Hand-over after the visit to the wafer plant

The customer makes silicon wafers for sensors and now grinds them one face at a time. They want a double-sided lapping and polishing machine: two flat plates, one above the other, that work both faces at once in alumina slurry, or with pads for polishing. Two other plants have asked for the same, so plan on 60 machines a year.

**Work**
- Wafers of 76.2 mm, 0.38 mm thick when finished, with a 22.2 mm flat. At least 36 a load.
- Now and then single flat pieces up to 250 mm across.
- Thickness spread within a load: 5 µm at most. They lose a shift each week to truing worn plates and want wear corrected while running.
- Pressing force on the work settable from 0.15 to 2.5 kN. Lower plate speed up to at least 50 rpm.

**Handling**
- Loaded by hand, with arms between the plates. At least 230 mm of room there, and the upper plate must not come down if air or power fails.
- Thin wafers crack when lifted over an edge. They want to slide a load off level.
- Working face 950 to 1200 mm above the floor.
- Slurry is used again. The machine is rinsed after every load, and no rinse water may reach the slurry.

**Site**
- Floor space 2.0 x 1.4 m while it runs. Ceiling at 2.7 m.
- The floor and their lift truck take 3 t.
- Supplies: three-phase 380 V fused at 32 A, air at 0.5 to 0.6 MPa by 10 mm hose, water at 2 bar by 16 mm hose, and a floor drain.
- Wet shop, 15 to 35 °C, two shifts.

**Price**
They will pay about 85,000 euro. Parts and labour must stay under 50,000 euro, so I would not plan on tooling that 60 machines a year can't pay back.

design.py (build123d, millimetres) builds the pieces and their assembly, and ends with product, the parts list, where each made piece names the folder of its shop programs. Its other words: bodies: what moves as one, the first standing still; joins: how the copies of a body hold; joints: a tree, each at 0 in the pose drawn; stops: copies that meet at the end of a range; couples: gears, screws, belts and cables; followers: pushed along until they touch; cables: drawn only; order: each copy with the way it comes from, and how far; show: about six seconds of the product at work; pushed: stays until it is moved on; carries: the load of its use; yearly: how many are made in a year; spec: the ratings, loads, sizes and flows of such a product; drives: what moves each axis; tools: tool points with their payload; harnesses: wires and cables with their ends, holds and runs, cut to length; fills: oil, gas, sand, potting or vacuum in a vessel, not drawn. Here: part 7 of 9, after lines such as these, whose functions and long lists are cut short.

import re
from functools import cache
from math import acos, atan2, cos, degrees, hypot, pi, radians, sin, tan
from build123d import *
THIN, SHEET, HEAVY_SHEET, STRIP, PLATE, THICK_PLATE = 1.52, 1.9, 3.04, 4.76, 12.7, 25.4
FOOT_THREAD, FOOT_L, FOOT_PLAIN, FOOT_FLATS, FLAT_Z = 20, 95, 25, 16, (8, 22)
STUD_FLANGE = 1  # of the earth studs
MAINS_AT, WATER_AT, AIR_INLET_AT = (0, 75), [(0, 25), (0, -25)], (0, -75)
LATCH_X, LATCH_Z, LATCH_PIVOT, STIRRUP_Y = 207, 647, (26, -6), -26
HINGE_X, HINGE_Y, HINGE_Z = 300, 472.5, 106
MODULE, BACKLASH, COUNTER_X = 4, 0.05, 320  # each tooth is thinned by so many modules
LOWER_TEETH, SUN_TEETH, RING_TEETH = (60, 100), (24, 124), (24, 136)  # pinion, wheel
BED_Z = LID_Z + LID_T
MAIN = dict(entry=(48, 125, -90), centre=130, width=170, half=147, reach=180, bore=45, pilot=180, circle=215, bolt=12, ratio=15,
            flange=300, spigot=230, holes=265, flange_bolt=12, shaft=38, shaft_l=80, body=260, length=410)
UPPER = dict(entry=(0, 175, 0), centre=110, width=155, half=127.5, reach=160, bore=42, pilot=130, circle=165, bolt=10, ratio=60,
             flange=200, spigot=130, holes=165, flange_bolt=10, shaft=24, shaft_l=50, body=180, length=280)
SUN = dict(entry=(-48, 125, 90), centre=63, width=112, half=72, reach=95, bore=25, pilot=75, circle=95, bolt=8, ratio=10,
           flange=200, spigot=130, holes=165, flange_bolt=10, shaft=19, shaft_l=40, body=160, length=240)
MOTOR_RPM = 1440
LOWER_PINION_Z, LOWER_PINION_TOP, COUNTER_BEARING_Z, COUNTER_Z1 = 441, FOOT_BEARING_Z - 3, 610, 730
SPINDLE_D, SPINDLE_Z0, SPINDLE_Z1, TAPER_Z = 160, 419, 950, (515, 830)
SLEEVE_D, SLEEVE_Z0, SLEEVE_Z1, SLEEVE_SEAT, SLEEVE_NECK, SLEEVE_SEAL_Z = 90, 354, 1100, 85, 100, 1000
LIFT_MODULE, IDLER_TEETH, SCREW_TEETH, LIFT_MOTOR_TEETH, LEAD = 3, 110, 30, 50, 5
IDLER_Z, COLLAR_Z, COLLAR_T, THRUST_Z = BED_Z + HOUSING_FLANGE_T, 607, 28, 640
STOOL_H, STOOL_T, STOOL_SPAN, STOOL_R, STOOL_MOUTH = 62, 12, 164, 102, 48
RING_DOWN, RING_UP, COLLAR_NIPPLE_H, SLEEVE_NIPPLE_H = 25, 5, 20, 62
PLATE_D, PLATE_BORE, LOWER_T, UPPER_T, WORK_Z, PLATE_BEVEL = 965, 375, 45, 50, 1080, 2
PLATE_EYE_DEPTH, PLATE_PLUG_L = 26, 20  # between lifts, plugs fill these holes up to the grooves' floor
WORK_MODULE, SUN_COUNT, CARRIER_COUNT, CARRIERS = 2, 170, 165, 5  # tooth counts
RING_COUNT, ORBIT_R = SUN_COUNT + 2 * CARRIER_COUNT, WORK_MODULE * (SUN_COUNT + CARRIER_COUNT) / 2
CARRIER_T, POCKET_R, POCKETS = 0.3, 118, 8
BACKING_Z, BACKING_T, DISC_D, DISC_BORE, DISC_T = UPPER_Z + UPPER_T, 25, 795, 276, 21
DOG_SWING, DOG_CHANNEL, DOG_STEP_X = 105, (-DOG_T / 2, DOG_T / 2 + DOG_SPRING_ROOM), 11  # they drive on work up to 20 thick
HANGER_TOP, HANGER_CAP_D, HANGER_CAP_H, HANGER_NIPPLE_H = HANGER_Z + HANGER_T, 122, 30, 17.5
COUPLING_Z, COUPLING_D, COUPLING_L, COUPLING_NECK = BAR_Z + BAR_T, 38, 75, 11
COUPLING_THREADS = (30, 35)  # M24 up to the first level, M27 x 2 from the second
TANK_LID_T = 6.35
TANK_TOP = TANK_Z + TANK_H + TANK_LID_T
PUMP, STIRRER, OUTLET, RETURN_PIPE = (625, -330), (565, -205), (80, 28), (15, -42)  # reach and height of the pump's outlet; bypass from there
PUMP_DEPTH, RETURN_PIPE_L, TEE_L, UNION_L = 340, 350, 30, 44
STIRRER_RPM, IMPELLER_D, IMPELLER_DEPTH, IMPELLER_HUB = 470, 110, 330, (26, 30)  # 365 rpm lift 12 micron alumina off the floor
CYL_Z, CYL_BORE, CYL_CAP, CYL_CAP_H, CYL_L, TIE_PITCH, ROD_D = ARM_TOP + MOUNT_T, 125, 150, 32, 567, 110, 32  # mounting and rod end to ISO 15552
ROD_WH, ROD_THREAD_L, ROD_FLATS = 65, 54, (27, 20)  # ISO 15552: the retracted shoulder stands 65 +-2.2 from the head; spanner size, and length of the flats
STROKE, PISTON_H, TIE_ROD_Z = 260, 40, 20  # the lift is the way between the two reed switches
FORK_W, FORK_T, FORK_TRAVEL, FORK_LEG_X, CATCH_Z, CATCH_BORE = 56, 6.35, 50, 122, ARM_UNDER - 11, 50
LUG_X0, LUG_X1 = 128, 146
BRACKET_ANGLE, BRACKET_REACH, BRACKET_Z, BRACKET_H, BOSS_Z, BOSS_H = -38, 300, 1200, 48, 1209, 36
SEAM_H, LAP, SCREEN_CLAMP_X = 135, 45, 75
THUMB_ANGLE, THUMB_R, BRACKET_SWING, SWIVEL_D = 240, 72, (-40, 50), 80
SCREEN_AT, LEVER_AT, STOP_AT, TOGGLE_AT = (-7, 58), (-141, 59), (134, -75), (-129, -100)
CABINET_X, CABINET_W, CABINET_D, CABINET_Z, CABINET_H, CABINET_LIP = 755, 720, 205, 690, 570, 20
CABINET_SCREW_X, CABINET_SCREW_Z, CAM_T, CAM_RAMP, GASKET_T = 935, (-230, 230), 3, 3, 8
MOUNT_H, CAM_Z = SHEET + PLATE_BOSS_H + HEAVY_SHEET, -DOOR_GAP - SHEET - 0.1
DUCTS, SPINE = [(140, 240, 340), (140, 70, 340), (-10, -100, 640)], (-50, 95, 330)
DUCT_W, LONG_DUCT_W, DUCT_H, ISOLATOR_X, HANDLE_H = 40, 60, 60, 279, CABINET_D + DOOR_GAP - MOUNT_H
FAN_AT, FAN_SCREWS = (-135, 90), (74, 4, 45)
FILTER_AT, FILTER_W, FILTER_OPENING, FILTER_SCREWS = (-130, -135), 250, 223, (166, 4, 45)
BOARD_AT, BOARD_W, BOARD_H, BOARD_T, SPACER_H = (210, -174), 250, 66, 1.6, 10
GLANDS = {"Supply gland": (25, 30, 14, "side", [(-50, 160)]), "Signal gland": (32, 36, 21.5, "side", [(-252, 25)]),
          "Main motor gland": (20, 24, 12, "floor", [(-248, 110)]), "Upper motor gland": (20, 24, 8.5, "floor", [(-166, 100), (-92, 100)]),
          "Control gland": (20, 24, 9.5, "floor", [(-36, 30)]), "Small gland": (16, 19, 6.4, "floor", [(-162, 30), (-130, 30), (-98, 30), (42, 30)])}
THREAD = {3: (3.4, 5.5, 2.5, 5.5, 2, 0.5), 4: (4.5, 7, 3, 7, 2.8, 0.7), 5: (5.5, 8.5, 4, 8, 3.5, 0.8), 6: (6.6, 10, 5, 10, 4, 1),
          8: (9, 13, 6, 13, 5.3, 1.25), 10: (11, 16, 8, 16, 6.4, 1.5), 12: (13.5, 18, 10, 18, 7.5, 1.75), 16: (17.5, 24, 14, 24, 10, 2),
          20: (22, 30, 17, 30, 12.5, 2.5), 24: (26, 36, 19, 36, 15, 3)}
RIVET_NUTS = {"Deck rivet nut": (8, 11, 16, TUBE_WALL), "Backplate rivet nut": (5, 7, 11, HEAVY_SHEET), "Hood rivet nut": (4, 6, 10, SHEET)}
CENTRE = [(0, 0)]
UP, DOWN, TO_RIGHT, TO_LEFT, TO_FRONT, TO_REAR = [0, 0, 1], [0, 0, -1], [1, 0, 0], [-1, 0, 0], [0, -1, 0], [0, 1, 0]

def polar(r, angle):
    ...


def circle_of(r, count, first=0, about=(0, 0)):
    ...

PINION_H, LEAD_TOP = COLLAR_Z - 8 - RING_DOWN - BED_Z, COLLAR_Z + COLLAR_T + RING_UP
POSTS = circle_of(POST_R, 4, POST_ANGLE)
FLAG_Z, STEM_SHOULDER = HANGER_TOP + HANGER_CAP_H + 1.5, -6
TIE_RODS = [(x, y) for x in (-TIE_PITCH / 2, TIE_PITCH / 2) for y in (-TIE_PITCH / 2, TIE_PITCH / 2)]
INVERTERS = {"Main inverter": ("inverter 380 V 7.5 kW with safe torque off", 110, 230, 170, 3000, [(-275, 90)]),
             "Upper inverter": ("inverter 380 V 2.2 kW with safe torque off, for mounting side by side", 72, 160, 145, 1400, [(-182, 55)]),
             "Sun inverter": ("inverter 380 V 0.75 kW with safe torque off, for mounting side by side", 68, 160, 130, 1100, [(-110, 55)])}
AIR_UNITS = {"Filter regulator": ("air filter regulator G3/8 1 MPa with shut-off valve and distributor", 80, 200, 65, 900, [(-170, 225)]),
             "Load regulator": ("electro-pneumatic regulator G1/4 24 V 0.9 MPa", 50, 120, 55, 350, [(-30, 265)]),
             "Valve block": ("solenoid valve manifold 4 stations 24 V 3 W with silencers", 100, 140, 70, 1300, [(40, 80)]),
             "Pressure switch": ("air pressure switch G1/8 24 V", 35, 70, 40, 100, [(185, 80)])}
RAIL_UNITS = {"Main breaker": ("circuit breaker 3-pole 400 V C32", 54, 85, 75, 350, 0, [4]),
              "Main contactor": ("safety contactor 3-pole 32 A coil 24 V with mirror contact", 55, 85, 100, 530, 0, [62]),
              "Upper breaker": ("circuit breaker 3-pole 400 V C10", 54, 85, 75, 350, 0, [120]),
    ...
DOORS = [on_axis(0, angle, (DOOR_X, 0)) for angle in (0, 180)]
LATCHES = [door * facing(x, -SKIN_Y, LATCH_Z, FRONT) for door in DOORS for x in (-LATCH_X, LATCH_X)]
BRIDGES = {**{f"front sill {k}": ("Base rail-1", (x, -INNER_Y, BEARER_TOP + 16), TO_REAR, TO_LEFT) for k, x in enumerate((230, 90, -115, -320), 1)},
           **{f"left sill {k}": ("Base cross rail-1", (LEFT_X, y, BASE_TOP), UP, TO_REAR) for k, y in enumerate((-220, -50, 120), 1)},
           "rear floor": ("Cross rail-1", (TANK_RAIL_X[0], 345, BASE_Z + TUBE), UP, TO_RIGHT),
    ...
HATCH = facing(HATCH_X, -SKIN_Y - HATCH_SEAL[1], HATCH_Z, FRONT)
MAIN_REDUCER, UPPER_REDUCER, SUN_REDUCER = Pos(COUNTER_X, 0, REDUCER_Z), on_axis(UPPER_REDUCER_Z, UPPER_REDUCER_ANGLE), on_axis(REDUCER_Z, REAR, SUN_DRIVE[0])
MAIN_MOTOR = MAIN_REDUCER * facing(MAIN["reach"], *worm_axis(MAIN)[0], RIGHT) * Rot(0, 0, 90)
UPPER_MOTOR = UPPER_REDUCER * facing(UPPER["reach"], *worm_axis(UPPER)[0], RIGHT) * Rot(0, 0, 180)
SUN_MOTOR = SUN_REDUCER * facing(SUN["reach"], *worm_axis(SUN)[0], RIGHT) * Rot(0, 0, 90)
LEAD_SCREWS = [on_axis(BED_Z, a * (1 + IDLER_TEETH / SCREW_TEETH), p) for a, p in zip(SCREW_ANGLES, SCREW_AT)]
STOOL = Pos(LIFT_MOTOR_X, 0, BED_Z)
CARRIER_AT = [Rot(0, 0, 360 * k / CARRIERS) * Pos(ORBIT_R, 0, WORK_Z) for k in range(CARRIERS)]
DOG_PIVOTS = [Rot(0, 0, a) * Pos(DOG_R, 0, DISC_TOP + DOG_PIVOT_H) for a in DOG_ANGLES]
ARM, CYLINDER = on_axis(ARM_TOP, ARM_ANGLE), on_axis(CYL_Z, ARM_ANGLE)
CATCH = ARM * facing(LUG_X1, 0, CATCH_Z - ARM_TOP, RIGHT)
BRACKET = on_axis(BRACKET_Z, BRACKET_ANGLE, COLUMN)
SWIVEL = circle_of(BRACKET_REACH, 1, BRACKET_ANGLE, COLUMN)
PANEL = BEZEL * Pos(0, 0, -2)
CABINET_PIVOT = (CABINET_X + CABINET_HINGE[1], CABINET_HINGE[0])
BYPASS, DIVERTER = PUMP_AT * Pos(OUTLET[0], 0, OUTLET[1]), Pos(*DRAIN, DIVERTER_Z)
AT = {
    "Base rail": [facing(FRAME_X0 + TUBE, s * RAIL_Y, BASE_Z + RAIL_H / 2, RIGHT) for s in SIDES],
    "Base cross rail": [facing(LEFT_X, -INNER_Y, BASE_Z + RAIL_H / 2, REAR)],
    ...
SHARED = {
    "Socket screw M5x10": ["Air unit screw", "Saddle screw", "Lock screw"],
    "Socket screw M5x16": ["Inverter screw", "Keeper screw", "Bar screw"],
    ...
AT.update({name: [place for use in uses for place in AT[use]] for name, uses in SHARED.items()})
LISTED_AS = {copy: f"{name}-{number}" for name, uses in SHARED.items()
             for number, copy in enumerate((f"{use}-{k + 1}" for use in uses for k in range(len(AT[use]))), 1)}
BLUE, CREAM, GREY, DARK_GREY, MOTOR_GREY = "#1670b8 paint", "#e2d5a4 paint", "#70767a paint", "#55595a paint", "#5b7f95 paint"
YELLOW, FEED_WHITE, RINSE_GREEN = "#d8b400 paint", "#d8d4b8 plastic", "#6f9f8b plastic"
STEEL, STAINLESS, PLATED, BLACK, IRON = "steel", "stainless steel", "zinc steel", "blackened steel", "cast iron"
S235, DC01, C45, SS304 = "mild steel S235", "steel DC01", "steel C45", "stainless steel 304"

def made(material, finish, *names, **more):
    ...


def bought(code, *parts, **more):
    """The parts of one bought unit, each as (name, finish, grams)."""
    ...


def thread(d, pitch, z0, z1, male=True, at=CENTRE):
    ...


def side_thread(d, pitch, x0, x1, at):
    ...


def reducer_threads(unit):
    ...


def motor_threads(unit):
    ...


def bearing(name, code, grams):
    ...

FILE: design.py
# screws in pieces that turn, and those of motors and reducers, are set with medium thread locker
FASTENERS = {
    "ISO4762 M3x6": ["Board screw"],
    "ISO4762 M4x25": ["Door switch screw"],
    "ISO4762 M5x10": ["Socket screw M5x10"],
    "ISO4762 M5x16": ["Socket screw M5x16"],
    "ISO4762 M6x12": ["Socket screw M6x12"],
    "ISO4762 M6x16": ["Socket screw M6x16"],
    "ISO4762 M6x25": ["Lead nut screw"],
    "ISO4762 M6x70": ["Lift motor screw"],
    "ISO4762 M8x25": ["Socket screw M8x25", "Catch screw"],
    "ISO4762 M8x35": ["Socket screw M8x35"],
    "ISO4762 M8x60": ["Retainer screw"],
    "ISO4762 M8x80": ["Stool screw"],
    "ISO4762 M10x30": ["Socket screw M10x30"],
    "ISO4762 M10x40": ["Socket screw M10x40"],
    "ISO4762 M12x30": ["Socket screw M12x30", "Post screw"],
    "ISO4762 M12x45": ["Socket screw M12x45", "Stainless screw M12x45"],
    "ISO4762 M16x50": ["Column screw"],
    "ISO4762 M16x55": ["Torque arm screw"],
    "ISO4762 M16x60": ["Case screw"],
    "ISO4017 M10x30": ["Motor bolt M10x30"],
    "ISO4017 M12x30": ["Main motor bolt"],
    "ISO7380 M3x8": ["Bezel screw"],
    "ISO7380 M4x8": ["Button head screw M4x8"],
    "ISO7380 M4x12": ["Hood screw"],
    "ISO7380 M5x12": ["Rail screw"],
    "ISO7380 M6x12": ["Button head screw M6x12"],
    "ISO10642 M5x16": ["Drum cap screw"],
    "ISO10642 M8x20": ["Cap screw"],
    "ISO10642 M8x30": ["Deck screw"],
    "ISO10642 M10x30": ["Upper reducer screw"],
    "ISO10642 M12x35": ["Main reducer screw"],
    "ISO4026 M6x6": ["Set screw M6x6"],
    "ISO4026 M6x10": ["Set screw M6x10"],
    "ISO7089 M12": ["Disc washer"],
    "ISO7089 M16": ["Column washer"],
    "ISO2338 16x50": ["Dog pin"],
    "ISO2338 20x40": ["Drive pin"],
    "ISO2338 6x12": ["Swing stop"],
    "ISO2338 10x35": ["Dowel 10x35"],
    "ISO2338 8x24": ["Dog dowel"],
    "DIN137 M8": ["End lock washer"],
    "ISO4032 M5": ["Stud nut"],
    "ISO4032 M6": ["Earth nut"],
    "ISO4035 M12x1": ["Thin nut M12x1"],
    "ISO4035 M20": ["Foot nut"],
    "ISO4035 M8": ["Catch nut"],
    "ISO4035 M24": ["Stem nut"],
    "ISO4035 M27x2": ["Rod nut"],
}
# what slurry reaches is of A2 stainless steel; screws in painted faces are touched up
SCREW_FINISHES = {**dict.fromkeys(("Socket screw M6x16", "Socket screw M8x25", "Socket screw M8x35", "Socket screw M10x30", "Stainless screw M12x45", "Drive pin",
                                   "Disc washer", "Dog pin", "Post screw", "Stud nut", "Stem nut",
                                   "End lock washer", "Drum cap screw", "Dog dowel", "Set screw M6x10", "Thin nut M12x1"), {"finish": STAINLESS, "material": SS304}),
                  **dict.fromkeys(("Deck screw", "Catch screw"), {"finish": BLUE}),
                  **dict.fromkeys(("Earth nut", "Rail screw", "Socket screw M5x16", "Socket screw M6x12", "Board screw"), {"finish": PLATED})}
TUBES = [f"Slurry tube {letter}" for letter in "ABCDE"]

PIECES = {
    **made(S235, BLUE, "Base rail", "Base cross rail", "Base end rail", "Bearer", "Cross rail", "Tank rail", "Tank rest", "Left post", "Middle post", "Right post",
           "Column post", "Low rail", "Low end rail", "High rail", "High end rail", "Case leg", "Foot boss", "Cover boss", "Riser", "Latch keeper",
           "High deck", "Low deck", "Air plate", "Cable bridge", "Service plate", "Cabinet lug", "Grille lug", "Tank baffle"),
    **made(C45, BLUE, "Levelling screw"),
    **made("structural steel S355", BLUE, "Column", "Column flange"),
    **made("ductile iron", BLUE, "Arm", "Box bracket"),
    **made(DC01, BLUE, "Cabinet door", "End grille"),
    **made(DC01, CREAM, "Louvred door", "Corner cover", "Left cover", "Front cover", "Rear cover", "Hatch plate", "Hatch ledge", "Box tray", "Box hood", "Box back",
           "Cabinet", "Cabinet floor", "Cabinet roof"),
    **made(DC01, YELLOW, "Pinion guard", "Guard apron"),
    **made(S235, YELLOW, "Grease nozzle"),
    **made("FR4", "green plastic", "Interface board"),
    **made(S235, CREAM, "Box bezel", "Box swivel", "Plate boss", "Bezel lug"),
    **made("aluminium 5052-H32", "black paint", "Control panel"),
    **made("galvanised steel DX51D", PLATED, "Backplate"),
    **made(IRON, GREY, "Gear case", "Spindle housing", "Ring sleeve", "Ring bowl", "Support plate", "Sun hub"),
    **made(S235, GREY, "Case lid", "Lift collar", "Pedestal", "Motor stool", "Case cover", "Sensor bracket", "Main adapter", "Sun adapter", "Torque arm"),
    **made("structural steel S355", STEEL, "Sun spacer", "Centre spacer"),
    **made(C45, STEEL, "Countershaft", "Lower spindle", "Sun sleeve", "Centre shaft", "Sun pinion", "Lower pinion", "Ring pinion", "Sun wheel",
           "Lower wheel", "Ring wheel", "Screw pinion", "Lift pinion", "Drive shaft", "Sun shaft"),
    **made(IRON, IRON, "Idler ring"),
    **made("acetal (POM)", "white plastic", "Friction washer"),
    **made("bronze CuSn12", "bronze", "Ring bush"),
    **made("ductile iron GJS-600", IRON, "Lower plate", "Upper plate"),
    **made("alloy steel 42CrMo4", BLACK, "Ring gear"),
    **made(C45, BLACK, "Sun gear", "End washer", "Stop washer", "Reducer spacer", "Reducer retainer"),
    **made("spring steel", "blued steel", "Carrier"),
    **made(S235, PLATED, "Backing plate", "Top disc", "Hanger plate"),
    **made("wear steel 450 HB", BLACK, "Catch fork"),
    **made("ductile iron", PLATED, "Driver drum"),
    **made(C45, PLATED, "Dog bracket", "Drive dog", "Hanger post", "Hanger housing", "Hanger stem"),
    **made(C45, "#654632 paint", "Rod coupling", "Cylinder plate"),
    **made(S235, BLUE, "Catch block", "Catch lug"),
    **made(S235, BLACK, "Column cap", "Fork leg", "Fork keeper"),

    **made(SS304, STAINLESS, "Striker", "Feed bar", "Trough floor", "Trough outer wall", "Trough inner wall", "Spout", "Trough bracket", "Pan floor", "Pan wall",
           "Pan inner wall", "Guard rest", "Drain stub", "Overflow pipe", "Splash guard", "Tank floor", "Tank wall", "Tank lid", "Thumb screw", "Tank handle", "Seam strip", "Lid pin",
           "Drum cap"),
    **{name: {"bought": code, **SCREW_FINISHES.get(name, {})} for code, names in FASTENERS.items() for name in names},
    **bought("flush lever latch 32 x 76", ("Latch body", CREAM, 70), ("Latch lever", CREAM, 40), material="zinc"),
    **bought("weld-on lift-off hinge 8 x 60", ("Door hinge pin", BLUE, 20), ("Door hinge socket", CREAM, 14), material=S235),
    **bought("weld-on hinge eye 8 x 30, fixed half", ("Cabinet hinge eye", CREAM, 10), material=S235),
    **bought("weld-on hinge eye 8 x 30, turning half", ("Cabinet hinge socket", BLUE, 10), material=S235),
    **bought("brass hinge pin 5 x 55 with head", ("Cabinet hinge pin", "brass", 10)),
    **bought("quarter-turn cabinet lock 19 x 9.5", ("Lock body", "chrome", 25), ("Lock plug", "chrome", 15)),
    **bought("lock mounting nut M19x1", ("Lock nut", PLATED, 8), threads=thread(19, 1, -THIN, -THIN - 5, False)),
    **bought("lock cam 42 mm", ("Lock cam", PLATED, 20)),
    **bought("stirrup for flush latch", ("Latch stirrup", PLATED, 9)),
    **bought("mounting clamp for touch panel", ("Screen clamp", PLATED, 44)),
    **bought("sensor band clip for 125 mm cylinder", ("Reed band", STAINLESS, 15), material=SS304, flexible=True),
    **bought("mudguard washer 6 x 32", ("Mudguard washer", PLATED, 9)),
    **bought("slotted shims 35 x 30, a pack of 4 mm in leaves of 0.5 and 1", ("Cabinet shim", STAINLESS, 27), material=SS304),
    **bought("magnetic strip 10 x 1.5, self-adhesive", ("Hatch seal", "#4a4038 plastic", 50)),
    **bought("worm reducer size 130 ratio 15 hollow shaft 45", ("Main reducer", MOTOR_GREY, 31000), ("Main worm wheel", "bronze", 12000), ("Main worm", STEEL, 5000)),
    **bought("worm reducer size 110 ratio 60 hollow shaft 42", ("Upper reducer", MOTOR_GREY, 23000), ("Upper worm wheel", "bronze", 8500), ("Upper worm", STEEL, 3500)),
    **bought("worm reducer size 63 ratio 10 hollow shaft 25", ("Sun reducer", MOTOR_GREY, 3600), ("Sun worm wheel", "bronze", 2000), ("Sun worm", STEEL, 600)),
    **bought("curved-tooth gear coupling 1300 N m, plug-in hub bored 45", ("Coupling hub", STEEL, 1300)),
    **bought("curved-tooth gear coupling 1300 N m, sleeve with hub bored 50", ("Coupling sleeve", STEEL, 3400)),
    **bought("rubber-metal bush 16 x 40 x 32", ("Torque bush", "black rubber", 60), ("Torque bush sleeve", PLATED, 60)),
    **bought("induction motor IEC 132M B5 380 V 7.5 kW 1440 rpm", ("Main motor", MOTOR_GREY, 52000), ("Main motor shaft", STEEL, 20000)),
    **bought("high-output induction motor IEC 90L3 B5 380 V 2.2 kW 1440 rpm", ("Upper motor", MOTOR_GREY, 21000), ("Upper motor shaft", STEEL, 7000)),
    **bought("inverter-duty induction motor IEC 80 B5 380 V 0.75 kW 1440 rpm", ("Sun motor", MOTOR_GREY, 13000), ("Sun motor shaft", STEEL, 4000)),
    **bought("gear motor 90 mm 380 V 90 W 30 rpm", ("Lift motor", MOTOR_GREY, 4200), ("Lift motor shaft", STEEL, 400)),
    **bought("lead screw Tr24x5 with flanged nut", ("Lead screw", STEEL, 320), ("Lead nut", "bronze", 300)),
    **bought("immersion slurry pump with motor 380 V 250 W and M12 power socket", ("Pump", MOTOR_GREY, 7000), ("Pump rotor", STAINLESS, 2000)),
    **bought("stirrer gear motor 380 V 25 W 470 rpm with long shaft and M12 power socket", ("Stirrer", MOTOR_GREY, 2200), ("Stirrer shaft", STAINLESS, 380)),
    **bought("pitched-blade impeller 110 mm, bore 10", ("Stirrer paddle", STAINLESS, 150), material=SS304, threads=side_thread(6, 1, 13, 5, [(0, IMPELLER_HUB[1] - 7)])),
    **bought("two-point float switch M12x1 24 V with M8 socket", ("Float switch", STAINLESS, 120), threads=thread(12, 1, -TANK_LID_T, 16)),
    **bought("plug-in cap for a 70 mm hole", ("Filler cap", "black plastic", 14), material="PP"),
    **bought("union nut G1/4 with 10 mm hose tail", ("Feed union", STAINLESS, 26), material=SS304, threads=thread(13.16, 1.337, 0, 12, False)),
    # the ball bearings are bought sealed (2RS) and greased for life
    **bearing("Countershaft bearing", "sealed ball bearing 6211-2RS 55 x 100 x 21", 610),
    **bearing("Centre bearing", "sealed ball bearing 61909 45 x 68 x 12", 130),
    **bearing("Lead bearing", "sealed ball bearing 6203-2RS 17 x 40 x 12", 65),
    **bought("tapered roller bearing 32932 160 x 220 x 38", ("Main bearing inner", STEEL, 2800), ("Main bearing outer", STEEL, 1400)),
    **bearing("Sun bearing", "sealed ball bearing 61918 90 x 125 x 18", 590),
    **bearing("Hanger bearing", "spherical roller bearing 22206 30 x 62 x 20", 290),
    **bought("thrust ball bearing 51152 260 x 320 x 45", ("Thrust bearing lower", STEEL, 4900), ("Thrust bearing upper", STEEL, 2600)),
    **bought("rotary shaft seal 180 x 220 x 15", ("Spindle seal", "black rubber", 220), material="rubber NBR"),
    **bought("rotary shaft seal 250 x 270 x 10", ("Ring seal", "black rubber", 130), material="rubber NBR"),
    **bought("rotary shaft seal 100 x 120 x 12", ("Sleeve seal", "black rubber", 60), material="rubber NBR"),
    **bought("rotary shaft seal 50 x 68 x 8", ("Centre seal", "black rubber", 25), material="rubber NBR"),
    **bought("rotary shaft seal 30 x 42 x 7", ("Hanger seal", "black rubber", 8), material="rubber NBR"),
    **bought("tab washer MB29", ("Spindle tab washer", STEEL, 170)),
    **bought("tab washer MB16", ("Sleeve tab washer", STEEL, 46)),
    **bought("tab washer MB9", ("Centre tab washer", STEEL, 15)),
    **bought("support washer DIN 988 55 x 68 x 3", ("Pinion spacer", STEEL, 29)),
    **bought("circlip DIN 471 30 x 1.5", ("Stem circlip", BLACK, 4), material="spring steel", flexible=True),
    **bought("disc spring DIN 2093 C 31.5 x 16.3 x 0.8, stainless", ("Dog washer", STAINLESS, 3.6), material="stainless spring steel 301", flexible=True),
    **bought("grease nipple DIN 71412 A M8x1", ("Grease nipple", PLATED, 4), threads=thread(8, 1, 0, -5.5)),
    **bought("inductive proximity switch M12 24 V PNP 4 mm", ("Lift sensor", "chrome", 25), threads=thread(12, 1, 0, 40)),
    **bought("inductive door safety switch 24 V two channels 8 mm", ("Door switch", "#d8b400 plastic", 60)),
    **bought("weld stud M6x16 copper-plated with wide flange, for earth", ("Earth stud", "copper", 5), material=S235, threads=thread(6, 1, STUD_FLANGE, 17)),
    **bought("cable gland M25x1.5, shut to 14 mm", ("Gland M25", "chrome", 50), threads=thread(25, 1.5, 0, -9)),
    **bought("bulkhead union G1/2 with 16 mm hose tail", ("Water union", "brass", 110), threads=thread(20.96, 1.814, 0, -24)),
    **bought("back nut G1/2", ("Water union nut", "brass", 15), threads=thread(20.96, 1.814, 0, 6, False)),
    **bought("push-in bulkhead union M20x1 for 10 mm hose", ("Air union", "chrome", 55), threads=thread(20, 1, 0, -12)),
    **bought("back nut G1/4", ("Nozzle nut", STAINLESS, 8), material=SS304, threads=thread(13.16, 1.337, 0, 6, False)),
    **{name: {"bought": f"blind rivet nut M{m} x {length}, flush head", "finish": PLATED, "material": S235, "threads": thread(m, THREAD[m][-1], -grip - 2, -length, False)}
       for name, (m, _, length, grip) in RIVET_NUTS.items()},
    **bought("back nut M20x1", ("Air union nut", "chrome", 8), threads=thread(20, 1, 0, 5, False)),
    **bought("lock nut KM29 M145x2", ("Spindle nut", STEEL, 1800), threads=thread(145, 2, 0, 24, False)),
    **bought("lock nut KM16 M80x2", ("Sleeve nut", STEEL, 400), threads=thread(80, 2, 0, 15, False)),
    **bought("slotted round nut M80x2", ("Swivel nut", CREAM, 250), threads=thread(80, 2, 0, 15, False)),
    **bought("lock nut KM9 M45x1.5", ("Centre nut", STEEL, 120), threads=thread(45, 1.5, 0, 10, False)),
    **bought("parallel key DIN 6885 14x9x100", ("Main reducer key", STEEL, 96)),
    **bought("parallel key DIN 6885 16x10x70", ("Pinion key", STEEL, 83)),
    **bought("parallel key DIN 6885 14x9x50", ("Key 14x9x50", STEEL, 47)),
    **bought("parallel key DIN 6885 20x12x50", ("Spindle key", STEEL, 86)),
    **bought("parallel key DIN 6885 20x12x100", ("Column key", STEEL, 180)),
    **bought("parallel key DIN 6885 16x10x40", ("Sun key", STEEL, 46)),
    **bought("parallel key DIN 6885 12x8x100", ("Upper reducer key", STEEL, 73)),
    **bought("parallel key DIN 6885 12x8x80", ("Drum key", STEEL, 58)),
    **bought("parallel key DIN 6885 8x7x50", ("Sun shaft key", STEEL, 21)),
    **bought("parallel key DIN 6885 5x5x20", ("Lead key", STEEL, 4)),
    **bought(f"nylon blanking plug with hexagon socket M12x{PLATE_PLUG_L}", ("Plate plug", "white plastic", 2.3), material="PA6", threads=thread(12, 1.75, 0, -PLATE_PLUG_L)),
    **bought("silicon wafer 76.2 mm", ("Wafer", "#50555e plastic", 4), prop=True),
    **bought("silicon test blank 25.4 mm", ("Gauge blank", "#50555e plastic", 0.45), prop=True),
    **bought("PVC tape 48 mm", ("Edge tape", "#e8780c plastic", 55), material="PVC", flexible=True),
    **bought("eye bolt DIN 580 M12", ("Eye bolt M12", PLATED, 180), threads=thread(12, 1.75, 0, -20)),
    **bought("eye bolt DIN 580 M8", ("Hose eye", BLUE, 60), threads=thread(8, 1.25, 0, -13)),
    **bought("plug valve G1/4 with hose tail and nozzle", ("Feed valve", STAINLESS, 90), ("Valve plug", STAINLESS, 20), material=SS304),
    **bought("weld stud M5x16", ("Weld stud", STAINLESS, 2.5), material=SS304, threads=thread(5, 0.8, 0, 15)),
    **bought("hose nipple M10x1 for 10 mm hose", ("Nipple", STAINLESS, 18), material=SS304, threads=thread(10, 1, 0, -8)),
    **{name: {"bought": f"PU hose 14 x 9.5, length {name[-1]}", "finish": "#00a2dc plastic", "material": "rubber PU", "grams": 12} for name in TUBES},
    **bought("clear braided PU pressure hose 15 x 9.5, 1 MPa", ("Sight tube", "clear", 21), material="rubber PU"),
    **bought("reducing hose joiner with barbed tails 10 and 16", ("Rinse joiner", STAINLESS, 32), material=SS304),
    **bought("PU hose 15 x 9.5, where it sits on a tail", ("Feed hose end", FEED_WHITE, 3), material="rubber PU"),
    **bought("wedge-wire strainer basket 64 x 70", ("Strainer", STAINLESS, 105), material=SS304),
    **bought("three-way plug valve DN25 with clamp socket, two hose tails and spring-return actuator 24 V 5 W with end switch, at rest on the side tail",
             ("Drain valve", "grey plastic", 750), ("Drain plug", "#c81e36 plastic", 90), material="PVC"),
    **bought("rubber hose 40 x 30, where it sits on a tail", ("Waste hose end", "black rubber", 20), material="rubber EPDM"),
    **bought("rubber hose 40 x 30", ("Drain hose", "black rubber", 45), material="rubber EPDM"),
    **bought("tie-rod air cylinder bore 125 stroke 460 with magnet, non-rotating by two inner guide rods", ("Lift cylinder", "aluminium", 2000), ("Piston rod", "chrome", 4800),
             ("Cylinder head", DARK_GREY, 3300), ("Cylinder cap", DARK_GREY, 4450), ("Tie rod", "chrome", 500)),
    **bought("air cylinder bore 20 stroke 50, spring extended, with elbow and two reed switches", ("Catch cylinder", "aluminium", 150), ("Catch rod", "chrome", 60)),
    **bought("push-in throttle fitting G1/2 for 10 mm hose", ("Air fitting", "chrome", 55), threads=thread(20.96, 1.814, 0, -10)),
    **bought("pilot-operated check valve G1/2 with throttle, push-in for 10 and 4 mm hose", ("Check valve", "chrome", 110), threads=thread(20.96, 1.814, 0, -10)),
    **bought("reed switch 24 V with band clip", ("Reed switch", "#8a8672 plastic", 8)),
    **bought("signal lamp 42 mm 24 V 3 W three tiers on a pole", ("Lamp pole", "#deddd2 plastic", 260), ("Green lens", "#127a48 plastic", 30),
             ("Amber lens", "#c2601a plastic", 30), ("Red lens", "#8a1f2c plastic", 30)),
    **bought("touch panel 5.6 inch 24 V 5 W with mounting clips", ("Touch screen", "#36373b plastic", 600), ("Screen glass", "#989e9e plastic", 70)),
    **bought("push button 22 mm 24 V with mounting clip", ("Button body", "chrome", 55), ("Green button", "#0c9a58 plastic", 5),
             ("Amber button", "#f08a0c plastic", 5), ("Red button", "#c81e36 plastic", 5)),
    **bought("selector switch 22 mm 24 V with mounting clip", ("Selector body", "chrome", 55), ("Selector knob", "black plastic", 8)),
    **bought("emergency stop button 22 mm 2 NC with mounting clip", ("Stop body", "chrome", 65), ("Stop mushroom", "#e04a50 plastic", 20)),
    **bought("lever switch 22 mm 24 V two ways with mounting clip", ("Lever switch body", "black plastic", 55), ("Lift lever", BLACK, 20)),
    **bought("toggle switch M12 24 V", ("Toggle switch", "chrome", 20), threads=thread(12, 0.75, 0, -8)),
    **bought("panel pressure gauge 40 mm 1 MPa with mounting clip", ("Gauge", "chrome", 80), ("Gauge dial", "white paint", 5)),
    **bought("mounting rail EN 60715 35 x 7.5", ("Din rail", PLATED, 115)),
    **bought("mounting rail EN 60715 35 x 7.5, long", ("Long din rail", PLATED, 140)),
    **{f"{name} wire duct": {"bought": f"slotted wire duct 60 high, cut to length, {name.lower()}", "finish": "grey plastic", "material": "PVC", "grams": round(length / 7)}
       for name, (*_, length) in zip(("Top", "Middle", "Long", "Upright"), DUCTS + [SPINE])},
    **{name: {"bought": f"snap-on cover for a wire duct {across} x {length}", "finish": "grey plastic", "material": "PVC", "grams": round(across * length / 360)}
       for name, across, (*_, length) in (("Duct cover", DUCT_W, DUCTS[0]), ("Long duct cover", LONG_DUCT_W, DUCTS[2]), ("Upright duct cover", DUCT_W, SPINE))},
    **bought("axial fan 120 x 38 24 V 11 W 230 m3/h", ("Cabinet fan", "black plastic", 300), threads=thread(4, 0.7, 0, -10, False, circle_of(*FAN_SCREWS))),
    **bought("inlet grille 250 x 250 with filter mat", ("Inlet filter", "grey plastic", 330), threads=thread(4, 0.7, 0, 9, False, circle_of(*FILTER_SCREWS))),
    **bought("sponge rubber strip 6 x 8, self-adhesive", ("Door gasket", "black rubber", 90), material="rubber EPDM"),
    **bought("hexagon spacer M3 x 10", ("Board spacer", "brass", 2), threads=thread(3, 0.5, 0, -6) + thread(3, 0.5, SPACER_H, SPACER_H - 7, False)),
    **bought("lid for terminal box 96 x 100", ("Terminal lid", MOTOR_GREY, 55)),
    **bought("adhesive tie mount 20 x 20", ("Tie mount", "white plastic", 1), material="PA6"),
    **bought("grommet for a 25 mm hole", ("Deck grommet", "black rubber", 10), material="rubber EPDM"),
    **bought("worm-drive hose clip 32 to 50", ("Drain clip", STAINLESS, 9), material=SS304),
    **bought("worm-drive hose clip 10 to 16", ("Feed clip", STAINLESS, 6), material=SS304),
    **bought("worm-drive hose clip 16 to 25", ("Rinse clip", STAINLESS, 7), material=SS304),
    **bought("saddle clip for a 15 mm hose", ("Hose saddle", STAINLESS, 8), material=SS304),
    **bought("water hose 21 x 15, where it sits on a tail", ("Rinse hose end", RINSE_GREEN, 5), material="rubber EPDM"),
    **bought("bypass tee G1/4 with plug valve and dip pipe", ("Bypass valve", STAINLESS, 280), ("Bypass plug", STAINLESS, 20), material=SS304),
    **bought("water solenoid valve 24 V 6 W with flow limiter 8 l/min and two union nuts G1/2", ("Rinse solenoid", "brass", 520), threads=thread(20.96, 1.814, 12, 0, False, WATER_AT)),
    **{name: {"bought": f"cable gland M{m}x1.5, shut to {cable} mm", "finish": "chrome", "grams": 2 * m, "threads": thread(m, 1.5, 0, -9)}
       for name, (m, _, cable, *_) in GLANDS.items() if name not in SHARED["Gland M25"]},
    **{name: {"bought": f"gland lock nut M{m}x1.5", "finish": "chrome", "grams": m / 4, "threads": thread(m, 1.5, 0, 4, False)}
       for name, m in (("Signal gland nut", 32), ("Gland nut M25", 25), ("Gland nut M20", 20), ("Small gland nut", 16))},
    **{name: {"bought": unit[0], "finish": "#3c4044 plastic", "grams": unit[4]} for name, unit in {**INVERTERS, **AIR_UNITS}.items()},
    **{name: {"bought": unit[0] + ", rail clip", "finish": "#c9cbc8 plastic", "grams": unit[4]} for name, unit in RAIL_UNITS.items()},
    **bought(RAIL_UNITS["Isolator"][0] + ", rail clip", ("Isolator shaft", PLATED, 55)),
    **bought("door-coupling padlock handle IP65 22 mm with mounting clip, for the isolator's shaft", ("Isolator bezel", "#d8b400 plastic", 30),
             ("Isolator handle", "#c81e36 plastic", 22), material="PA6"),
}
CASES = {**dict.fromkeys(("Main motor", "Upper motor", "Sun motor", "Main reducer", "Upper reducer", "Pump"), IRON), "Torque bush": "rubber NR",
         **dict.fromkeys(("Sun reducer", "Lift motor", "Stirrer", "Terminal lid"), "aluminium")}
THREADS = {
    "Main reducer": reducer_threads(MAIN),
    "Upper reducer": reducer_threads(UPPER),
    "Sun reducer": reducer_threads(SUN),
    "Main motor": motor_threads(MAIN),
    "Upper motor": motor_threads(UPPER),
    "Sun motor": motor_threads(SUN),
    "Pump": [{**side_thread(13.16, 1.337, OUTLET[0], OUTLET[0] - 12, [(0, OUTLET[1])])[0], "male": True}],
    "Bypass valve": side_thread(13.16, 1.337, -10, 0, CENTRE) + [{**side_thread(13.16, 1.337, TEE_L + 12, TEE_L, CENTRE)[0], "male": True}],
    "Latch body": thread(4, 0.7, -14, -4, False, [(0, STIRRUP_Y)]),
    "Touch screen": thread(4, 0.7, -44, -34, False, circle_of(SCREEN_CLAMP_X, 2)),
    "Lock body": thread(19, 1, 0, CAM_Z + 0.2),
    "Lock plug": thread(5, 0.8, CAM_Z - CAM_T, CAM_Z + 8, False),
    "Lamp pole": thread(12, 1.75, 0, -12),
    "Feed valve": thread(13.16, 1.337, 0, -16),
    "Foot boss": thread(20, 2.5, 0, 30, False),
    "Levelling screw": thread(FOOT_THREAD, 2.5, FOOT_PLAIN, FOOT_L),
    "Lead screw": thread(6, 1, LEAD_TOP - BED_Z, LEAD_TOP - BED_Z - 16, False),
    "Lead nut": thread(6, 1, 0, -8, False, circle_of(25, 2, 90)),
    "Hanger post": thread(16, 2, -5, -18),
    "Top disc": thread(16, 2, DISC_T, 0, False, POSTS),
    "Hanger stem": thread(24, 3, FLAG_Z - HANGER_TOP + 6, 92),
    "Rod coupling": thread(24, 3, 0, COUPLING_THREADS[0], False) + thread(27, 2, COUPLING_L, COUPLING_THREADS[1], False),
    "Cylinder head": thread(12, 1.75, 0, CYL_CAP_H, False, TIE_RODS) + side_thread(20.96, 1.814, CYL_CAP / 2, CYL_CAP / 2 - 14, [(0, CYL_CAP_H / 2)]),
    "Cylinder cap": thread(12, 1.75, CYL_L, CYL_L + 12, False, TIE_RODS)
    + side_thread(20.96, 1.814, CYL_CAP / 2, CYL_CAP / 2 - 14, [(0, CYL_L - CYL_CAP_H / 2)]),
    "Tie rod": thread(12, 1.75, CYL_CAP_H, TIE_ROD_Z) + thread(12, 1.75, CYL_L, CYL_L + 26),
    "Piston rod": thread(27, 2, 0, -ROD_THREAD_L),
    "Catch cylinder": thread(20, 1.5, 0, -18),
    "Catch rod": thread(8, 1.25, FORK_LEG_X - LUG_X1, FORK_LEG_X - LUG_X1 - 11),
    "Thumb screw": thread(8, 1.25, 0, 18),
    "Box swivel": thread(SWIVEL_D, 2, -BOSS_H - 22, -BOSS_H),
    "Box bracket": [{"male": False, "d": 8, "pitch": 1.25, "from": [*polar(86, THUMB_ANGLE), BRACKET_H / 2], "to": [*polar(75, THUMB_ANGLE), BRACKET_H / 2]}],
}
for name, threads in THREADS.items():
    PIECES[name]["threads"] = threads
for name, metal in CASES.items():
    PIECES[name]["material"] = metal


# ---------------------------------------------------------------- bodies and joins

def every(*names):
    """All copies of these pieces or uses; a copy's own name stands for itself."""
    return [LISTED_AS.get(copy, copy) for name in names for copy in ([f"{name}-{k + 1}" for k in range(len(AT[name]))] if name in AT else [name])]


def place_of(copy):
    name, _, number = copy.rpartition("-")
    return AT[name][int(number) - 1]


def point(place, *local):
    return [round(v, 4) for v in (place * Pos(*(local or (0, 0, 0)))).position]


def way(place, *local):
    return [round(v, 6) for v in (place * Pos(*(local or (0, 0, 1)))).position - place.position]


def joined(kind, names, *others):
    """Shares the copies of names evenly among the others, in order."""
    these, those = every(*names.split(", ")), every(*others)
    return [[copy, those[k * len(those) // len(these)], kind] for k, copy in enumerate(these)]


def spanning(names, *ends):
    return [[copy, end, "weld"] for copy in every(*names.split(", ")) for end in every(*ends)]


THREE, FIVE = (1, 2, 3), range(1, CARRIERS + 1)
CONTROLS = ("Touch screen", "Screen glass", "Screen clamp", "Screen screw", "Button body", "Green button", "Amber button", "Red button", "Selector body", "Stop body",
            "Lever switch body", "Lift lever", "Toggle switch", "Gauge", "Gauge dial")
BODIES = {
    "frame": every("Base rail"),
    "lower plate": every("Lower spindle", "Main bearing inner", "Spindle key", "Lower wheel", "Spindle nut", "Sun bearing outer", "Support plate",
                         "Spindle tab washer", "Sleeve seal", "Support screw", "Lower plate", "Drive pin", "Plate plug"),
    "countershaft": every("Countershaft", "Main worm wheel", "Main reducer key", "Pinion key", "Lower pinion", "Ring pinion",
                          "Ring pinion key", "End washer-1", *every("End lock washer")[:2], *every("End screw")[:2], "Foot bearing inner",
                          "Pedestal bearing inner", "Pinion spacer", "Coupling key", "Coupling sleeve", "Coupling hub", "Drive shaft", "Drive shaft key",
                          "End washer-3", *every("End lock washer")[4:], *every("End screw")[4:]),
    "sun pinion": every("Sun shaft", "Sun shaft key", "Sun worm wheel", "Sun pinion", "Stop washer-4", "Stop screw-4"),
    "sun rotor": every("Sun motor shaft", "Sun worm"),
    "main rotor": every("Main motor shaft", "Main worm"),
    "sun": every("Sun sleeve", "Sun bearing inner", "Sun key", "Sun wheel", "Sleeve nut", "Centre bearing outer", "Sun hub", "Sun gear", "Sun screw",
                 "Sleeve tab washer", "Centre seal", "Sun spacer"),
    "driver": every("Centre shaft", "Centre bearing inner", "Centre nut", "Upper reducer key", "Upper worm wheel", "Drum key", "Driver drum",
                    "Centre tab washer", "End washer-2", *every("End lock washer")[2:4], *every("End screw")[2:4], "Drum cap", "Drum cap screw",
                    "Centre spacer", "Reducer spacer", "Reducer retainer", "Retainer screw"),
    "upper rotor": every("Upper motor shaft", "Upper worm"),
    "ring lift": every("Lift collar", "Lead nut", "Lead nut screw", "Thrust bearing lower", "Grease nipple-3"),
    "ring": every("Ring sleeve", "Ring bush", "Ring wheel", "Ring wheel screw", "Thrust bearing upper", "Ring bowl", "Bowl screw", "Ring gear", "Ring screw",
                  "Grease nipple-4", "Ring seal"),
    **{f"lead screw {k}": every(*[f"{name}-{k}" for name in ("Lead screw", "Lead key", "Screw pinion", "Lead bearing inner", "Stop washer", "Stop screw")]) for k in THREE},
    "idler": every("Idler ring"),
    "lift rotor": every("Lift motor shaft", "Lift pinion", "Pinion set screw"),
    "orbit": every("Gauge blank"),
    **{f"carrier {k}": [f"Carrier-{k}", *every("Wafer")[POCKETS * (k - 1):POCKETS * k]] for k in FIVE},  # wafers lie loose in the pockets
    "plate lift": every("Piston rod", "Rod nut", "Rod coupling", "Coupling set screw", "Hanger stem", "Hanger bearing inner", "Striker", "Stem nut",
                        "Stem circlip", "Feed bar", "Bar screw", "Feed valve", "Nozzle nut", "Feed clip-1", "Feed clip-2", "Sight tube", "Feed hose end-1",
                        "Rinse joiner", "Feed clip-4", "Rinse hose end-2", "Rinse clip-2"),
    "bypass valve": every("Bypass plug"),
    "drain valve": every("Drain plug"),
    "slurry valve": ["Valve plug-1"],
    "rinse valve": ["Valve plug-2"],
    "upper plate": every("Upper plate", "Edge tape", "Backing plate", "Backing screw", "Top disc", "Disc washer", "Disc screw", "Dog bracket", "Dog screw",
                         "Dog pin", "Hanger post", "Post screw", "Hanger plate", "Hanger housing", "Hanger screw", "Hanger bearing outer", "Hanger eye bolt",
                         "Trough floor", "Trough outer wall", "Trough inner wall", "Spout", "Weld stud", "Stud nut", "Trough bracket", "Trough screw",
                         "Seam strip", "Hanger seal", "Dog dowel", "Dog washer", "Grease nipple-5", "Nipple", *TUBES),
    **{f"dog {k}": every(f"Drive dog-{k}", f"Dog knob-{k}") for k in (1, 2)},
    "safety fork": every("Catch fork", "Fork leg", "Catch rod", "Catch nut"),
    "pump": every("Pump rotor"),
    "stirrer": every("Stirrer shaft", "Stirrer paddle", "Impeller set screw"),
    "box bracket": every("Box bracket", "Thumb screw"),
    "control box": every("Box swivel", "Friction washer", "Swivel nut", "Swivel screw", "Box tray", "Box hood", "Hood rivet nut", "Hood screw", "Box back",
                         "Box bezel", "Bezel lug", "Bezel screw", "Control panel", "Panel screw", "Tie mount-3", "Tie mount-4", *CONTROLS),
    "emergency stop": every("Stop mushroom"),
    **{f"selector {k}": [f"Selector knob-{k}"] for k in (1, 2)},
    **{door: every(f"Louvred door-{k}", *[f"{name}-{n}" for name in ("Latch body", "Latch stirrup", "Latch screw", "Door hinge socket") for n in (2 * k - 1, 2 * k)])
       for k, door in ((1, "front door"), (2, "rear door"))},
    **{f"latch {k}": [f"Latch lever-{k}"] for k in (1, 2, 3, 4)},
    "hatch": every("Hatch plate", "Hatch ledge", "Hatch seal"),
    "cabinet door": every("Cabinet door", "Door gasket", "Cabinet hinge socket", "Lock body", "Lock nut", "Earth stud-3", "Earth nut-3", "Earth nut-7",
                          "Isolator bezel", "Inlet filter", *every("Vent screw")[4:]),
    "isolator": every("Isolator handle"),
    "cabinet lock": every("Lock plug", "Lock cam", "Lock screw"),
}

BOSS_HOSTS = [f"{name}-{k}" for name in ("Left post", "Left post") for k in (1, 1, 2, 2)] + 2 * ["Base cross rail-1", "Low end rail-1"] + [
    f"Right post-{k}" for k in (1, 1, 2, 2)] + every("Middle post")
JOINS = [
    # MIG fillet welds
    *spanning("Base cross rail, Low end rail", "Left post"), *spanning("Base end rail, High end rail", "Right post"),
    *spanning("Bearer, Cross rail-1", "Base rail"), *spanning("Tank rail", "Base rail-1"), *spanning("Cross rail-2, High deck", "High rail"),
    *spanning("Column post", "Base rail-2", "High rail-2"), *spanning("Air plate", "Bearer"), *spanning("Riser", "High deck"),
    *[join for a, b in (("Base rail", "Left post"), ("Base rail", "Right post"), ("Middle post", "Base rail"), ("Low rail", "Left post"),
                        ("Low rail", "Middle post"), ("High rail", "Middle post"), ("High rail", "Right post"), ("Case leg", "Bearer"),
                        ("Riser", "Low rail"), ("Latch keeper", "Low rail"), ("Door hinge pin", "Base rail"),
                        ("Door hinge socket", "Louvred door"), ("Column flange", "Column")) for join in joined("weld", a, b)],
    *joined("weld", "Tank rest", "Cross rail-1", "Tank rail"), *joined("weld", "Cover boss", *BOSS_HOSTS),
    *joined("weld", "Foot boss", "Base rail", *2 * ["Base cross rail"], *2 * ["Base end rail"]),
    *joined("weld", "Cable bridge", *[host for host, *_ in BRIDGES.values()]), *joined("weld", "Cabinet lug", "Right post"),
    *joined("weld", "Service plate", "Right post-2"), *joined("weld", "Grille lug", "Right post"), *joined("weld", "Tank baffle", "Middle post-1"),
    # TIG, spot and stud welds
    *joined("weld", "Earth stud", "Base end rail", "Cabinet floor", "Cabinet door", "Cabinet floor"), *joined("weld", "Lid pin", "Tank lid"), *joined("weld", "Fork leg", "Catch fork"),
    *joined("weld", "Cabinet floor, Cabinet roof, Cabinet hinge eye, Plate boss", "Cabinet"), *joined("weld", "Guard apron, Grease nozzle", "Pinion guard"),
    *joined("weld", "Hatch ledge", "Hatch plate"), *joined("weld", "Box back", "Box tray"), *joined("weld", "Bezel lug", "Box bezel"),
    *joined("weld", "Cabinet hinge socket", "Cabinet door"), *joined("weld", "Tank wall", "Tank floor"), *joined("weld", "Tank handle", "Tank wall"),
    *joined("weld", "Trough outer wall, Trough inner wall, Spout, Weld stud", "Trough floor"), *joined("weld", "Seam strip", "Trough outer wall"),
    *joined("weld", "Pan wall, Pan inner wall, Drain stub, Overflow pipe", "Pan floor"), *joined("weld", "Guard rest", "Pan wall"),
    *[join for name, shaft, housing in (("Pedestal bearing", "Countershaft", "Pedestal"), ("Lead bearing", "Lead screw", "Case lid"),
                                        ("Hanger bearing", "Hanger stem", "Hanger housing"))
      for join in joined("press", f"{name} inner", shaft) + joined("press", f"{name} outer", housing)],
    # the upper bearing locates each nested shaft; the lower inner rings are held by the lock nuts
    *[join for name, shaft, housing in (("Main bearing", "Lower spindle", "Spindle housing"), ("Sun bearing", "Sun sleeve", "Lower spindle"),
                                        ("Centre bearing", "Centre shaft", "Sun sleeve"))
      for join in joined("press", f"{name} inner-2", shaft) + joined("press", f"{name} outer-2", housing)],
    *joined("press", "Main bearing outer-1", "Spindle housing"), *joined("press", "Foot bearing inner, Coupling sleeve", "Countershaft"),
    *joined("press", "Coupling hub", "Drive shaft"), *joined("press", "Torque bush", "Torque arm"), *joined("press", "Ring seal", "Ring bowl"),
    *joined("press", "Drive pin", "Support plate"), *joined("rests", "Lower plate", "Support plate"),
    *joined("press", "Spindle seal", "Spindle housing"), *joined("press", "Ring bush", "Ring sleeve"), *joined("press", "Dog pin", "Dog bracket"),
    *joined("press", "Thrust bearing lower", "Lift collar"), *joined("press", "Thrust bearing upper", "Ring wheel"),
    *joined("press", "Sleeve seal", "Support plate"), *joined("press", "Centre seal", "Sun sleeve"), *joined("press", "Hanger seal", "Hanger housing"),
    *joined("press", "Lid dowel", "Gear case"), *joined("press", "Column dowel", "High deck"), *joined("press", "Dog dowel", "Top disc"),
    *joined("crimp", "Deck rivet nut", *3 * ["Low rail"], *2 * ["Low end rail"]), *joined("crimp", "Hood rivet nut", "Box tray"),
    *joined("crimp", "Backplate rivet nut", "Backplate"),
    *joined("snap", "Stem circlip", "Hanger stem"),
    *joined("clamp", "Drain valve", "Drain stub"), *joined("press", "Drain hose, Waste hose end", "Drain valve", "Drain valve", "Overflow pipe"),
    *joined("clamp", "Drain clip", "Drain hose", "Waste hose end"), *joined("press", "Deck grommet", "High deck"),
    *joined("press", "Feed hose end, Sight tube", "Feed valve-1", "Feed union", "Feed valve-2"), *joined("press", "Sight tube", "Rinse joiner"),
    *joined("clamp", "Feed clip", "Feed hose end-1", "Sight tube", "Feed hose end-2", "Sight tube"),
    *joined("press", "Rinse hose end", "Water union-1", "Rinse joiner"), *joined("clamp", "Rinse clip", "Rinse hose end"),
    *joined("press", "Swing stop", "Column"), *joined("clamp", "Isolator bezel", "Cabinet door"), *joined("press", "Cabinet hinge pin", "Cabinet hinge eye"),
    *joined("glue", "Tie mount", "Arm", "Arm", "Box back", "Box back", "High deck", "Cabinet floor", "Arm", "Arm", "Low deck", "Low deck", "Cross rail-1", "Tank rail"),
    *joined("glue", "Door gasket", "Cabinet door"),
    *[[f"{name}-{q + 1}", end, "press"] for q in range(4) for k, name in enumerate(TUBES) for end in (f"Nipple-{5 * q + k + 1}", f"Spout-{6 * q + k + 1}")],
    *joined("glue", "Hatch seal", "Hatch plate"), *joined("glue", "Edge tape", "Upper plate"), *joined("glue", "Screen glass", "Touch screen"),
    *joined("rests", "Pan wall", "Low deck"), *joined("rests", "Tank lid", "Tank wall"), *joined("rests", "Strainer, Filler cap", "Tank lid"),
    *joined("rests", "Splash guard", "Guard rest"), *[["Tank floor-1", rest, "rests"] for rest in every("Tank rest")],
    *joined("snap", "Duct cover, Long duct cover, Upright duct cover", "Top wire duct", "Middle wire duct", "Long wire duct", "Upright wire duct"),
    *joined("clamp", "Reed band", "Lift cylinder"), *joined("clamp", "Reed switch", "Reed band"),
    *joined("clamp", "Button body, Selector body, Stop body, Lever switch body, Gauge", "Control panel"),
    # the units snap onto their rails by sprung feet
    *[join for name, unit in RAIL_UNITS.items() for join in joined("clamp", name, every("Din rail", "Long din rail")[unit[-2]])],
]


# ---------------------------------------------------------------- motion

ALONG_ARM = way(ARM, 1, 0, 0)


def joint(name, at, axis=UP, on="frame", kind="hinge", **more):
    return {"name": name, "type": kind, "on": on, "moves": name, "at": list(at), "axis": axis, **more}


def geared(follows, drive, ratio, wheel, pinion, **more):
    return {"follows": follows, "drive": drive, "ratio": ratio, "between": [wheel, pinion], **more}


LATCH_OPEN, DOOR_OPEN, CABINET_OPEN = 70, 90, 90
JOINTS = [
    joint("lower plate", (0, 0, TAPER_Z[1])),
    joint("countershaft", (COUNTER_X, 0, COUNTER_BEARING_Z)),
    joint("main rotor", point(MAIN_MOTOR), way(MAIN_MOTOR)),
    joint("sun", (0, 0, SPINDLE_Z1)),
    joint("sun pinion", point(SUN_REDUCER)),
    joint("sun rotor", point(SUN_MOTOR), way(SUN_MOTOR)),
    joint("driver", (0, 0, SLEEVE_Z0)),
    joint("upper rotor", point(UPPER_MOTOR), way(UPPER_MOTOR)),
    joint("ring lift", (0, 0, COLLAR_Z), kind="slide", range=[-RING_DOWN, RING_UP]),
    joint("ring", (0, 0, THRUST_Z), on="ring lift", lifts_off=True),
    *[joint(f"lead screw {k}", point(place)) for k, place in zip(THREE, LEAD_SCREWS)],
    joint("idler", (0, 0, IDLER_Z), lifts_off=True),
    joint("lift rotor", point(STOOL, 0, 0, STOOL_H)),
    joint("orbit", (0, 0, WORK_Z)),
    *[joint(f"carrier {k}", point(place), on="orbit") for k, place in zip(FIVE, CARRIER_AT)],
    joint("plate lift", (0, 0, CYL_Z), kind="slide", range=[0, STROKE]),  # the work ends the descent; the cylinder has stroke to spare for plate wear
    joint("upper plate", (0, 0, HANGER_TOP), on="plate lift"),  # it also tilts a degree on its spherical bearing to lie on the work
    *[joint(name, point(place), way(place), "plate lift", range=[0, 90]) for name, place in zip(("slurry valve", "rinse valve"), AT["Valve plug"])],
    *[joint(f"dog {k}", point(place), way(place, 0, -1, 0), "upper plate", range=[0, DOG_SWING], holds_by=[f"Drive dog-{k}", f"Dog washer-{k}"])
      for k, place in zip((1, 2), DOG_PIVOTS)],

    joint("safety fork", point(CATCH), way(ARM, -1, 0, 0), kind="slide", range=[0, FORK_TRAVEL], after={"plate lift": STROKE}),
    joint("bypass valve", point(AT["Bypass plug"][0]), range=[0, 90]),
    joint("drain valve", point(DIVERTER), TO_FRONT, range=[0, 90]),  # its end switch feeds the rinse solenoid, so no water can reach the tank
    joint("pump", (*PUMP, TANK_TOP)),
    joint("stirrer", (*STIRRER, TANK_TOP)),
    joint("box bracket", point(BRACKET), range=list(BRACKET_SWING), holds_by=["Thumb screw-1", "Column-1"]),
    joint("control box", (*SWIVEL[0], BOSS_Z), on="box bracket", range=[-30, 0], holds_by=["Friction washer-1", "Box bracket-1"]),
    joint("emergency stop", point(PANEL, *STOP_AT), way(PANEL, 0, 0, -1), "control box", "slide", range=[0, 4], holds_by=["Stop mushroom-1", "Stop body-1"]),
    *[joint(f"selector {k}", point(place), way(PANEL), "control box", range=[-90, 0], holds_by=[f"Selector knob-{k}", f"Selector body-{k}"])
      for k, place in zip((1, 2), AT["Selector knob"])],
    *[joint(name, point(door, 0, -HINGE_Y, HINGE_Z), way(door, 1, 0, 0), range=[0, DOOR_OPEN], holds_by="hand",
            after={f"latch {k}": LATCH_OPEN for k in latches}) for name, door, latches in zip(("front door", "rear door"), DOORS, ((1, 2), (3, 4)))],
    *[joint(f"latch {k + 1}", point(place, 0, *LATCH_PIVOT), way(place, -1, 0, 0), ("front door", "rear door")[k // 2], range=[0, LATCH_OPEN],
            holds_by=[f"Latch lever-{k + 1}", f"Latch body-{k + 1}"]) for k, place in enumerate(LATCHES)],
    joint("hatch", point(HATCH), TO_FRONT, kind="slide", range=[0, 100], loose=True),
    joint("cabinet door", (*CABINET_PIVOT, CABINET_Z), DOWN, range=[0, CABINET_OPEN], after={"cabinet lock": 90, "isolator": 90}),
    joint("isolator", point(AT["Isolator handle"][0]), TO_RIGHT, "cabinet door", range=[0, 90], holds_by=["Isolator handle-1", "Isolator bezel-1"]),
    joint("cabinet lock", point(AT["Lock cam"][0]), TO_RIGHT, "cabinet door", range=[0, 90], holds_by=["Lock plug-1", "Lock body-1"]),
]

RING_RATIO, COUNTER_RPM = -RING_TEETH[0] / RING_TEETH[1], MOTOR_RPM / MAIN["ratio"]
PLATE_RPM, RING_RPM, SUN_RPM = COUNTER_RPM * LOWER_TEETH[0] / LOWER_TEETH[1], -COUNTER_RPM * RING_RATIO, MOTOR_RPM / SUN["ratio"] * SUN_TEETH[0] / SUN_TEETH[1]
SUN_SHARE = SUN_RPM / PLATE_RPM
ORBIT_RATIO = (SUN_COUNT + RING_COUNT * RING_RPM / SUN_RPM) / (SUN_COUNT + RING_COUNT)  # for a turn of the sun
COUPLES = [
    geared("countershaft", "lower plate", -LOWER_TEETH[1] / LOWER_TEETH[0], "Lower pinion-1", "Lower wheel-1"),
    geared("main rotor", "countershaft", MAIN["ratio"], "Main worm-1", "Main worm wheel-1", unit=True),
    geared("sun pinion", "sun", -SUN_TEETH[1] / SUN_TEETH[0], "Sun pinion-1", "Sun wheel-1"),
    geared("sun rotor", "sun pinion", SUN["ratio"], "Sun worm-1", "Sun worm wheel-1", unit=True),
    geared("ring", "countershaft", RING_RATIO, "Ring wheel-1", "Ring pinion-1"),
    geared("orbit", "sun", ORBIT_RATIO, "Carrier-1", "Sun gear-1", planet=True),
    *[geared(f"carrier {k}", "sun", (ORBIT_RATIO - 1) * SUN_COUNT / CARRIER_COUNT, f"Carrier-{k}", "Sun gear-1", planet=True) for k in FIVE],
    geared("upper rotor", "driver", UPPER["ratio"], "Upper worm-1", "Upper worm wheel-1", unit=True),
    geared("lead screw 1", "ring lift", -360 / LEAD, "Lead screw-1", "Lead nut-1", unit=True),
    geared("idler", "lead screw 1", -SCREW_TEETH / IDLER_TEETH, "Idler ring-1", "Screw pinion-1"),
    *[geared(f"lead screw {k}", "idler", -IDLER_TEETH / SCREW_TEETH, f"Screw pinion-{k}", "Idler ring-1") for k in (2, 3)],
    geared("lift rotor", "lead screw 1", -SCREW_TEETH / LIFT_MOTOR_TEETH, "Lift pinion-1", "Screw pinion-1"),
]
STOPS = [{"joint": name, "at": at, "between": [a, b]} for name, at, a, b in (
    ("plate lift", STROKE, "Piston rod-1", "Cylinder cap-1"),
    ("ring lift", -RING_DOWN, "Lead nut-1", "Screw pinion-1"), ("ring lift", RING_UP, "Lead nut-1", "Stop washer-1"),
    ("safety fork", 0, "Catch rod-1", "Catch cylinder-1"), ("safety fork", FORK_TRAVEL, "Catch rod-1", "Catch cylinder-1"))]
DRIVES = [
    # 49.7 N m x 15 x 0.86 in the worm x 100 / 60 x 0.98
    {"joint": "lower plate", "by": ["Main motor-1", "Main motor shaft-1"], "rated": 1040, "peak": 1560, "speed": 6 * PLATE_RPM, "brake": False},
    # 14.6 N m x 60 x 0.72; the plate's whole weight asks for 460 N m at a friction of 0.3, and 610 at 0.4; the drum takes the upper plate along once the dogs are flipped into its slots
    {"joint": "driver", "by": ["Upper motor-1", "Upper motor shaft-1"], "rated": 630, "peak": 940, "speed": 6 * MOTOR_RPM / UPPER["ratio"], "brake": False},
    # 4.97 N m x 10 x 0.87 x 124 / 24 x 0.98; faster than the ring it spins the carriers backward, slower forward, and so steers the plates' wear
    {"joint": "sun", "by": ["Sun motor-1", "Sun motor shaft-1"], "rated": 215, "peak": 320, "speed": 6 * SUN_RPM, "brake": False},
    # rod side less the guide rods, 11160 mm2, at 0.5 and 0.6 MPa; its brake is the check valve in the rod port, and at the top the fork
    {"joint": "plate lift", "by": ["Lift cylinder-1", "Piston rod-1"], "rated": 5580, "peak": 6690, "speed": 60, "brake": True},
    # 20 N m x 30 / 50 on the screws, a quarter of it useful; its brake is their self-locking
    {"joint": "ring lift", "by": ["Lift motor-1", "Lift motor shaft-1"], "rated": 3700, "peak": 5500, "speed": 4, "brake": True},
    # air draws the fork out; only the cylinder's spring, some 20 N, sends it in
    {"joint": "safety fork", "by": ["Catch cylinder-1", "Catch rod-1"], "rated": 100, "peak": 130, "speed": 100, "brake": False},
    {"joint": "pump", "by": ["Pump-1", "Pump rotor-1"], "rated": 0.85, "peak": 1.8, "speed": 16800, "brake": False},
    # 0.17 N m x 3 x 0.81; the impeller asks for 0.27
    {"joint": "stirrer", "by": ["Stirrer-1", "Stirrer shaft-1"], "rated": 0.41, "peak": 0.7, "speed": 6 * STIRRER_RPM, "brake": False},
    {"joint": "drain valve", "by": ["Drain valve-1", "Drain plug-1"], "rated": 4, "peak": 6, "speed": 15, "brake": False},
]


# ---------------------------------------------------------------- order of assembly

def first(*names):
    return [{"put": every(*names)}]


def put(side, travel, *steps):
    """One step for each name; names joined by commas go in together."""
    return [{"put": every(*names.split(", ")), "from": side, "travel": travel} for names in steps]


def led(names, *moves):
    return [{"put": every(*names.split(", ")), "path": [list(move) for move in moves]}]


def axially(*names, travel=None, local=(0, 0, 1)):
    """Each copy comes along an axis of its own; a screw by its length."""
    steps = []
    for name in names:
        sides = {}
        for copy in every(name):
            sides.setdefault(tuple(way(place_of(copy), *local)), []).append(copy)
        length = travel or int(PIECES[copy.rpartition("-")[0]]["bought"].rpartition("x")[2]) + 2
        steps += [{"put": copies, "from": list(side), "travel": length} for side, copies in sides.items()]
    return steps


def from_beside(name, lift, reach, about):
    """Each copy comes in toward the axis through about, and then along its own."""
    steps = []
    for copy in every(name):
        along, out = Vector(*way(place_of(copy))), place_of(copy).position - about.position
        steps += led(copy, along * lift, (out - along * out.dot(along)).normalized() * reach)
    return steps


def keys(*names):
    return axially(*names, travel=12, local=(1, 0, 0))


def group(name, *steps):
    return [{"group": name, "steps": sum(steps, [])}]
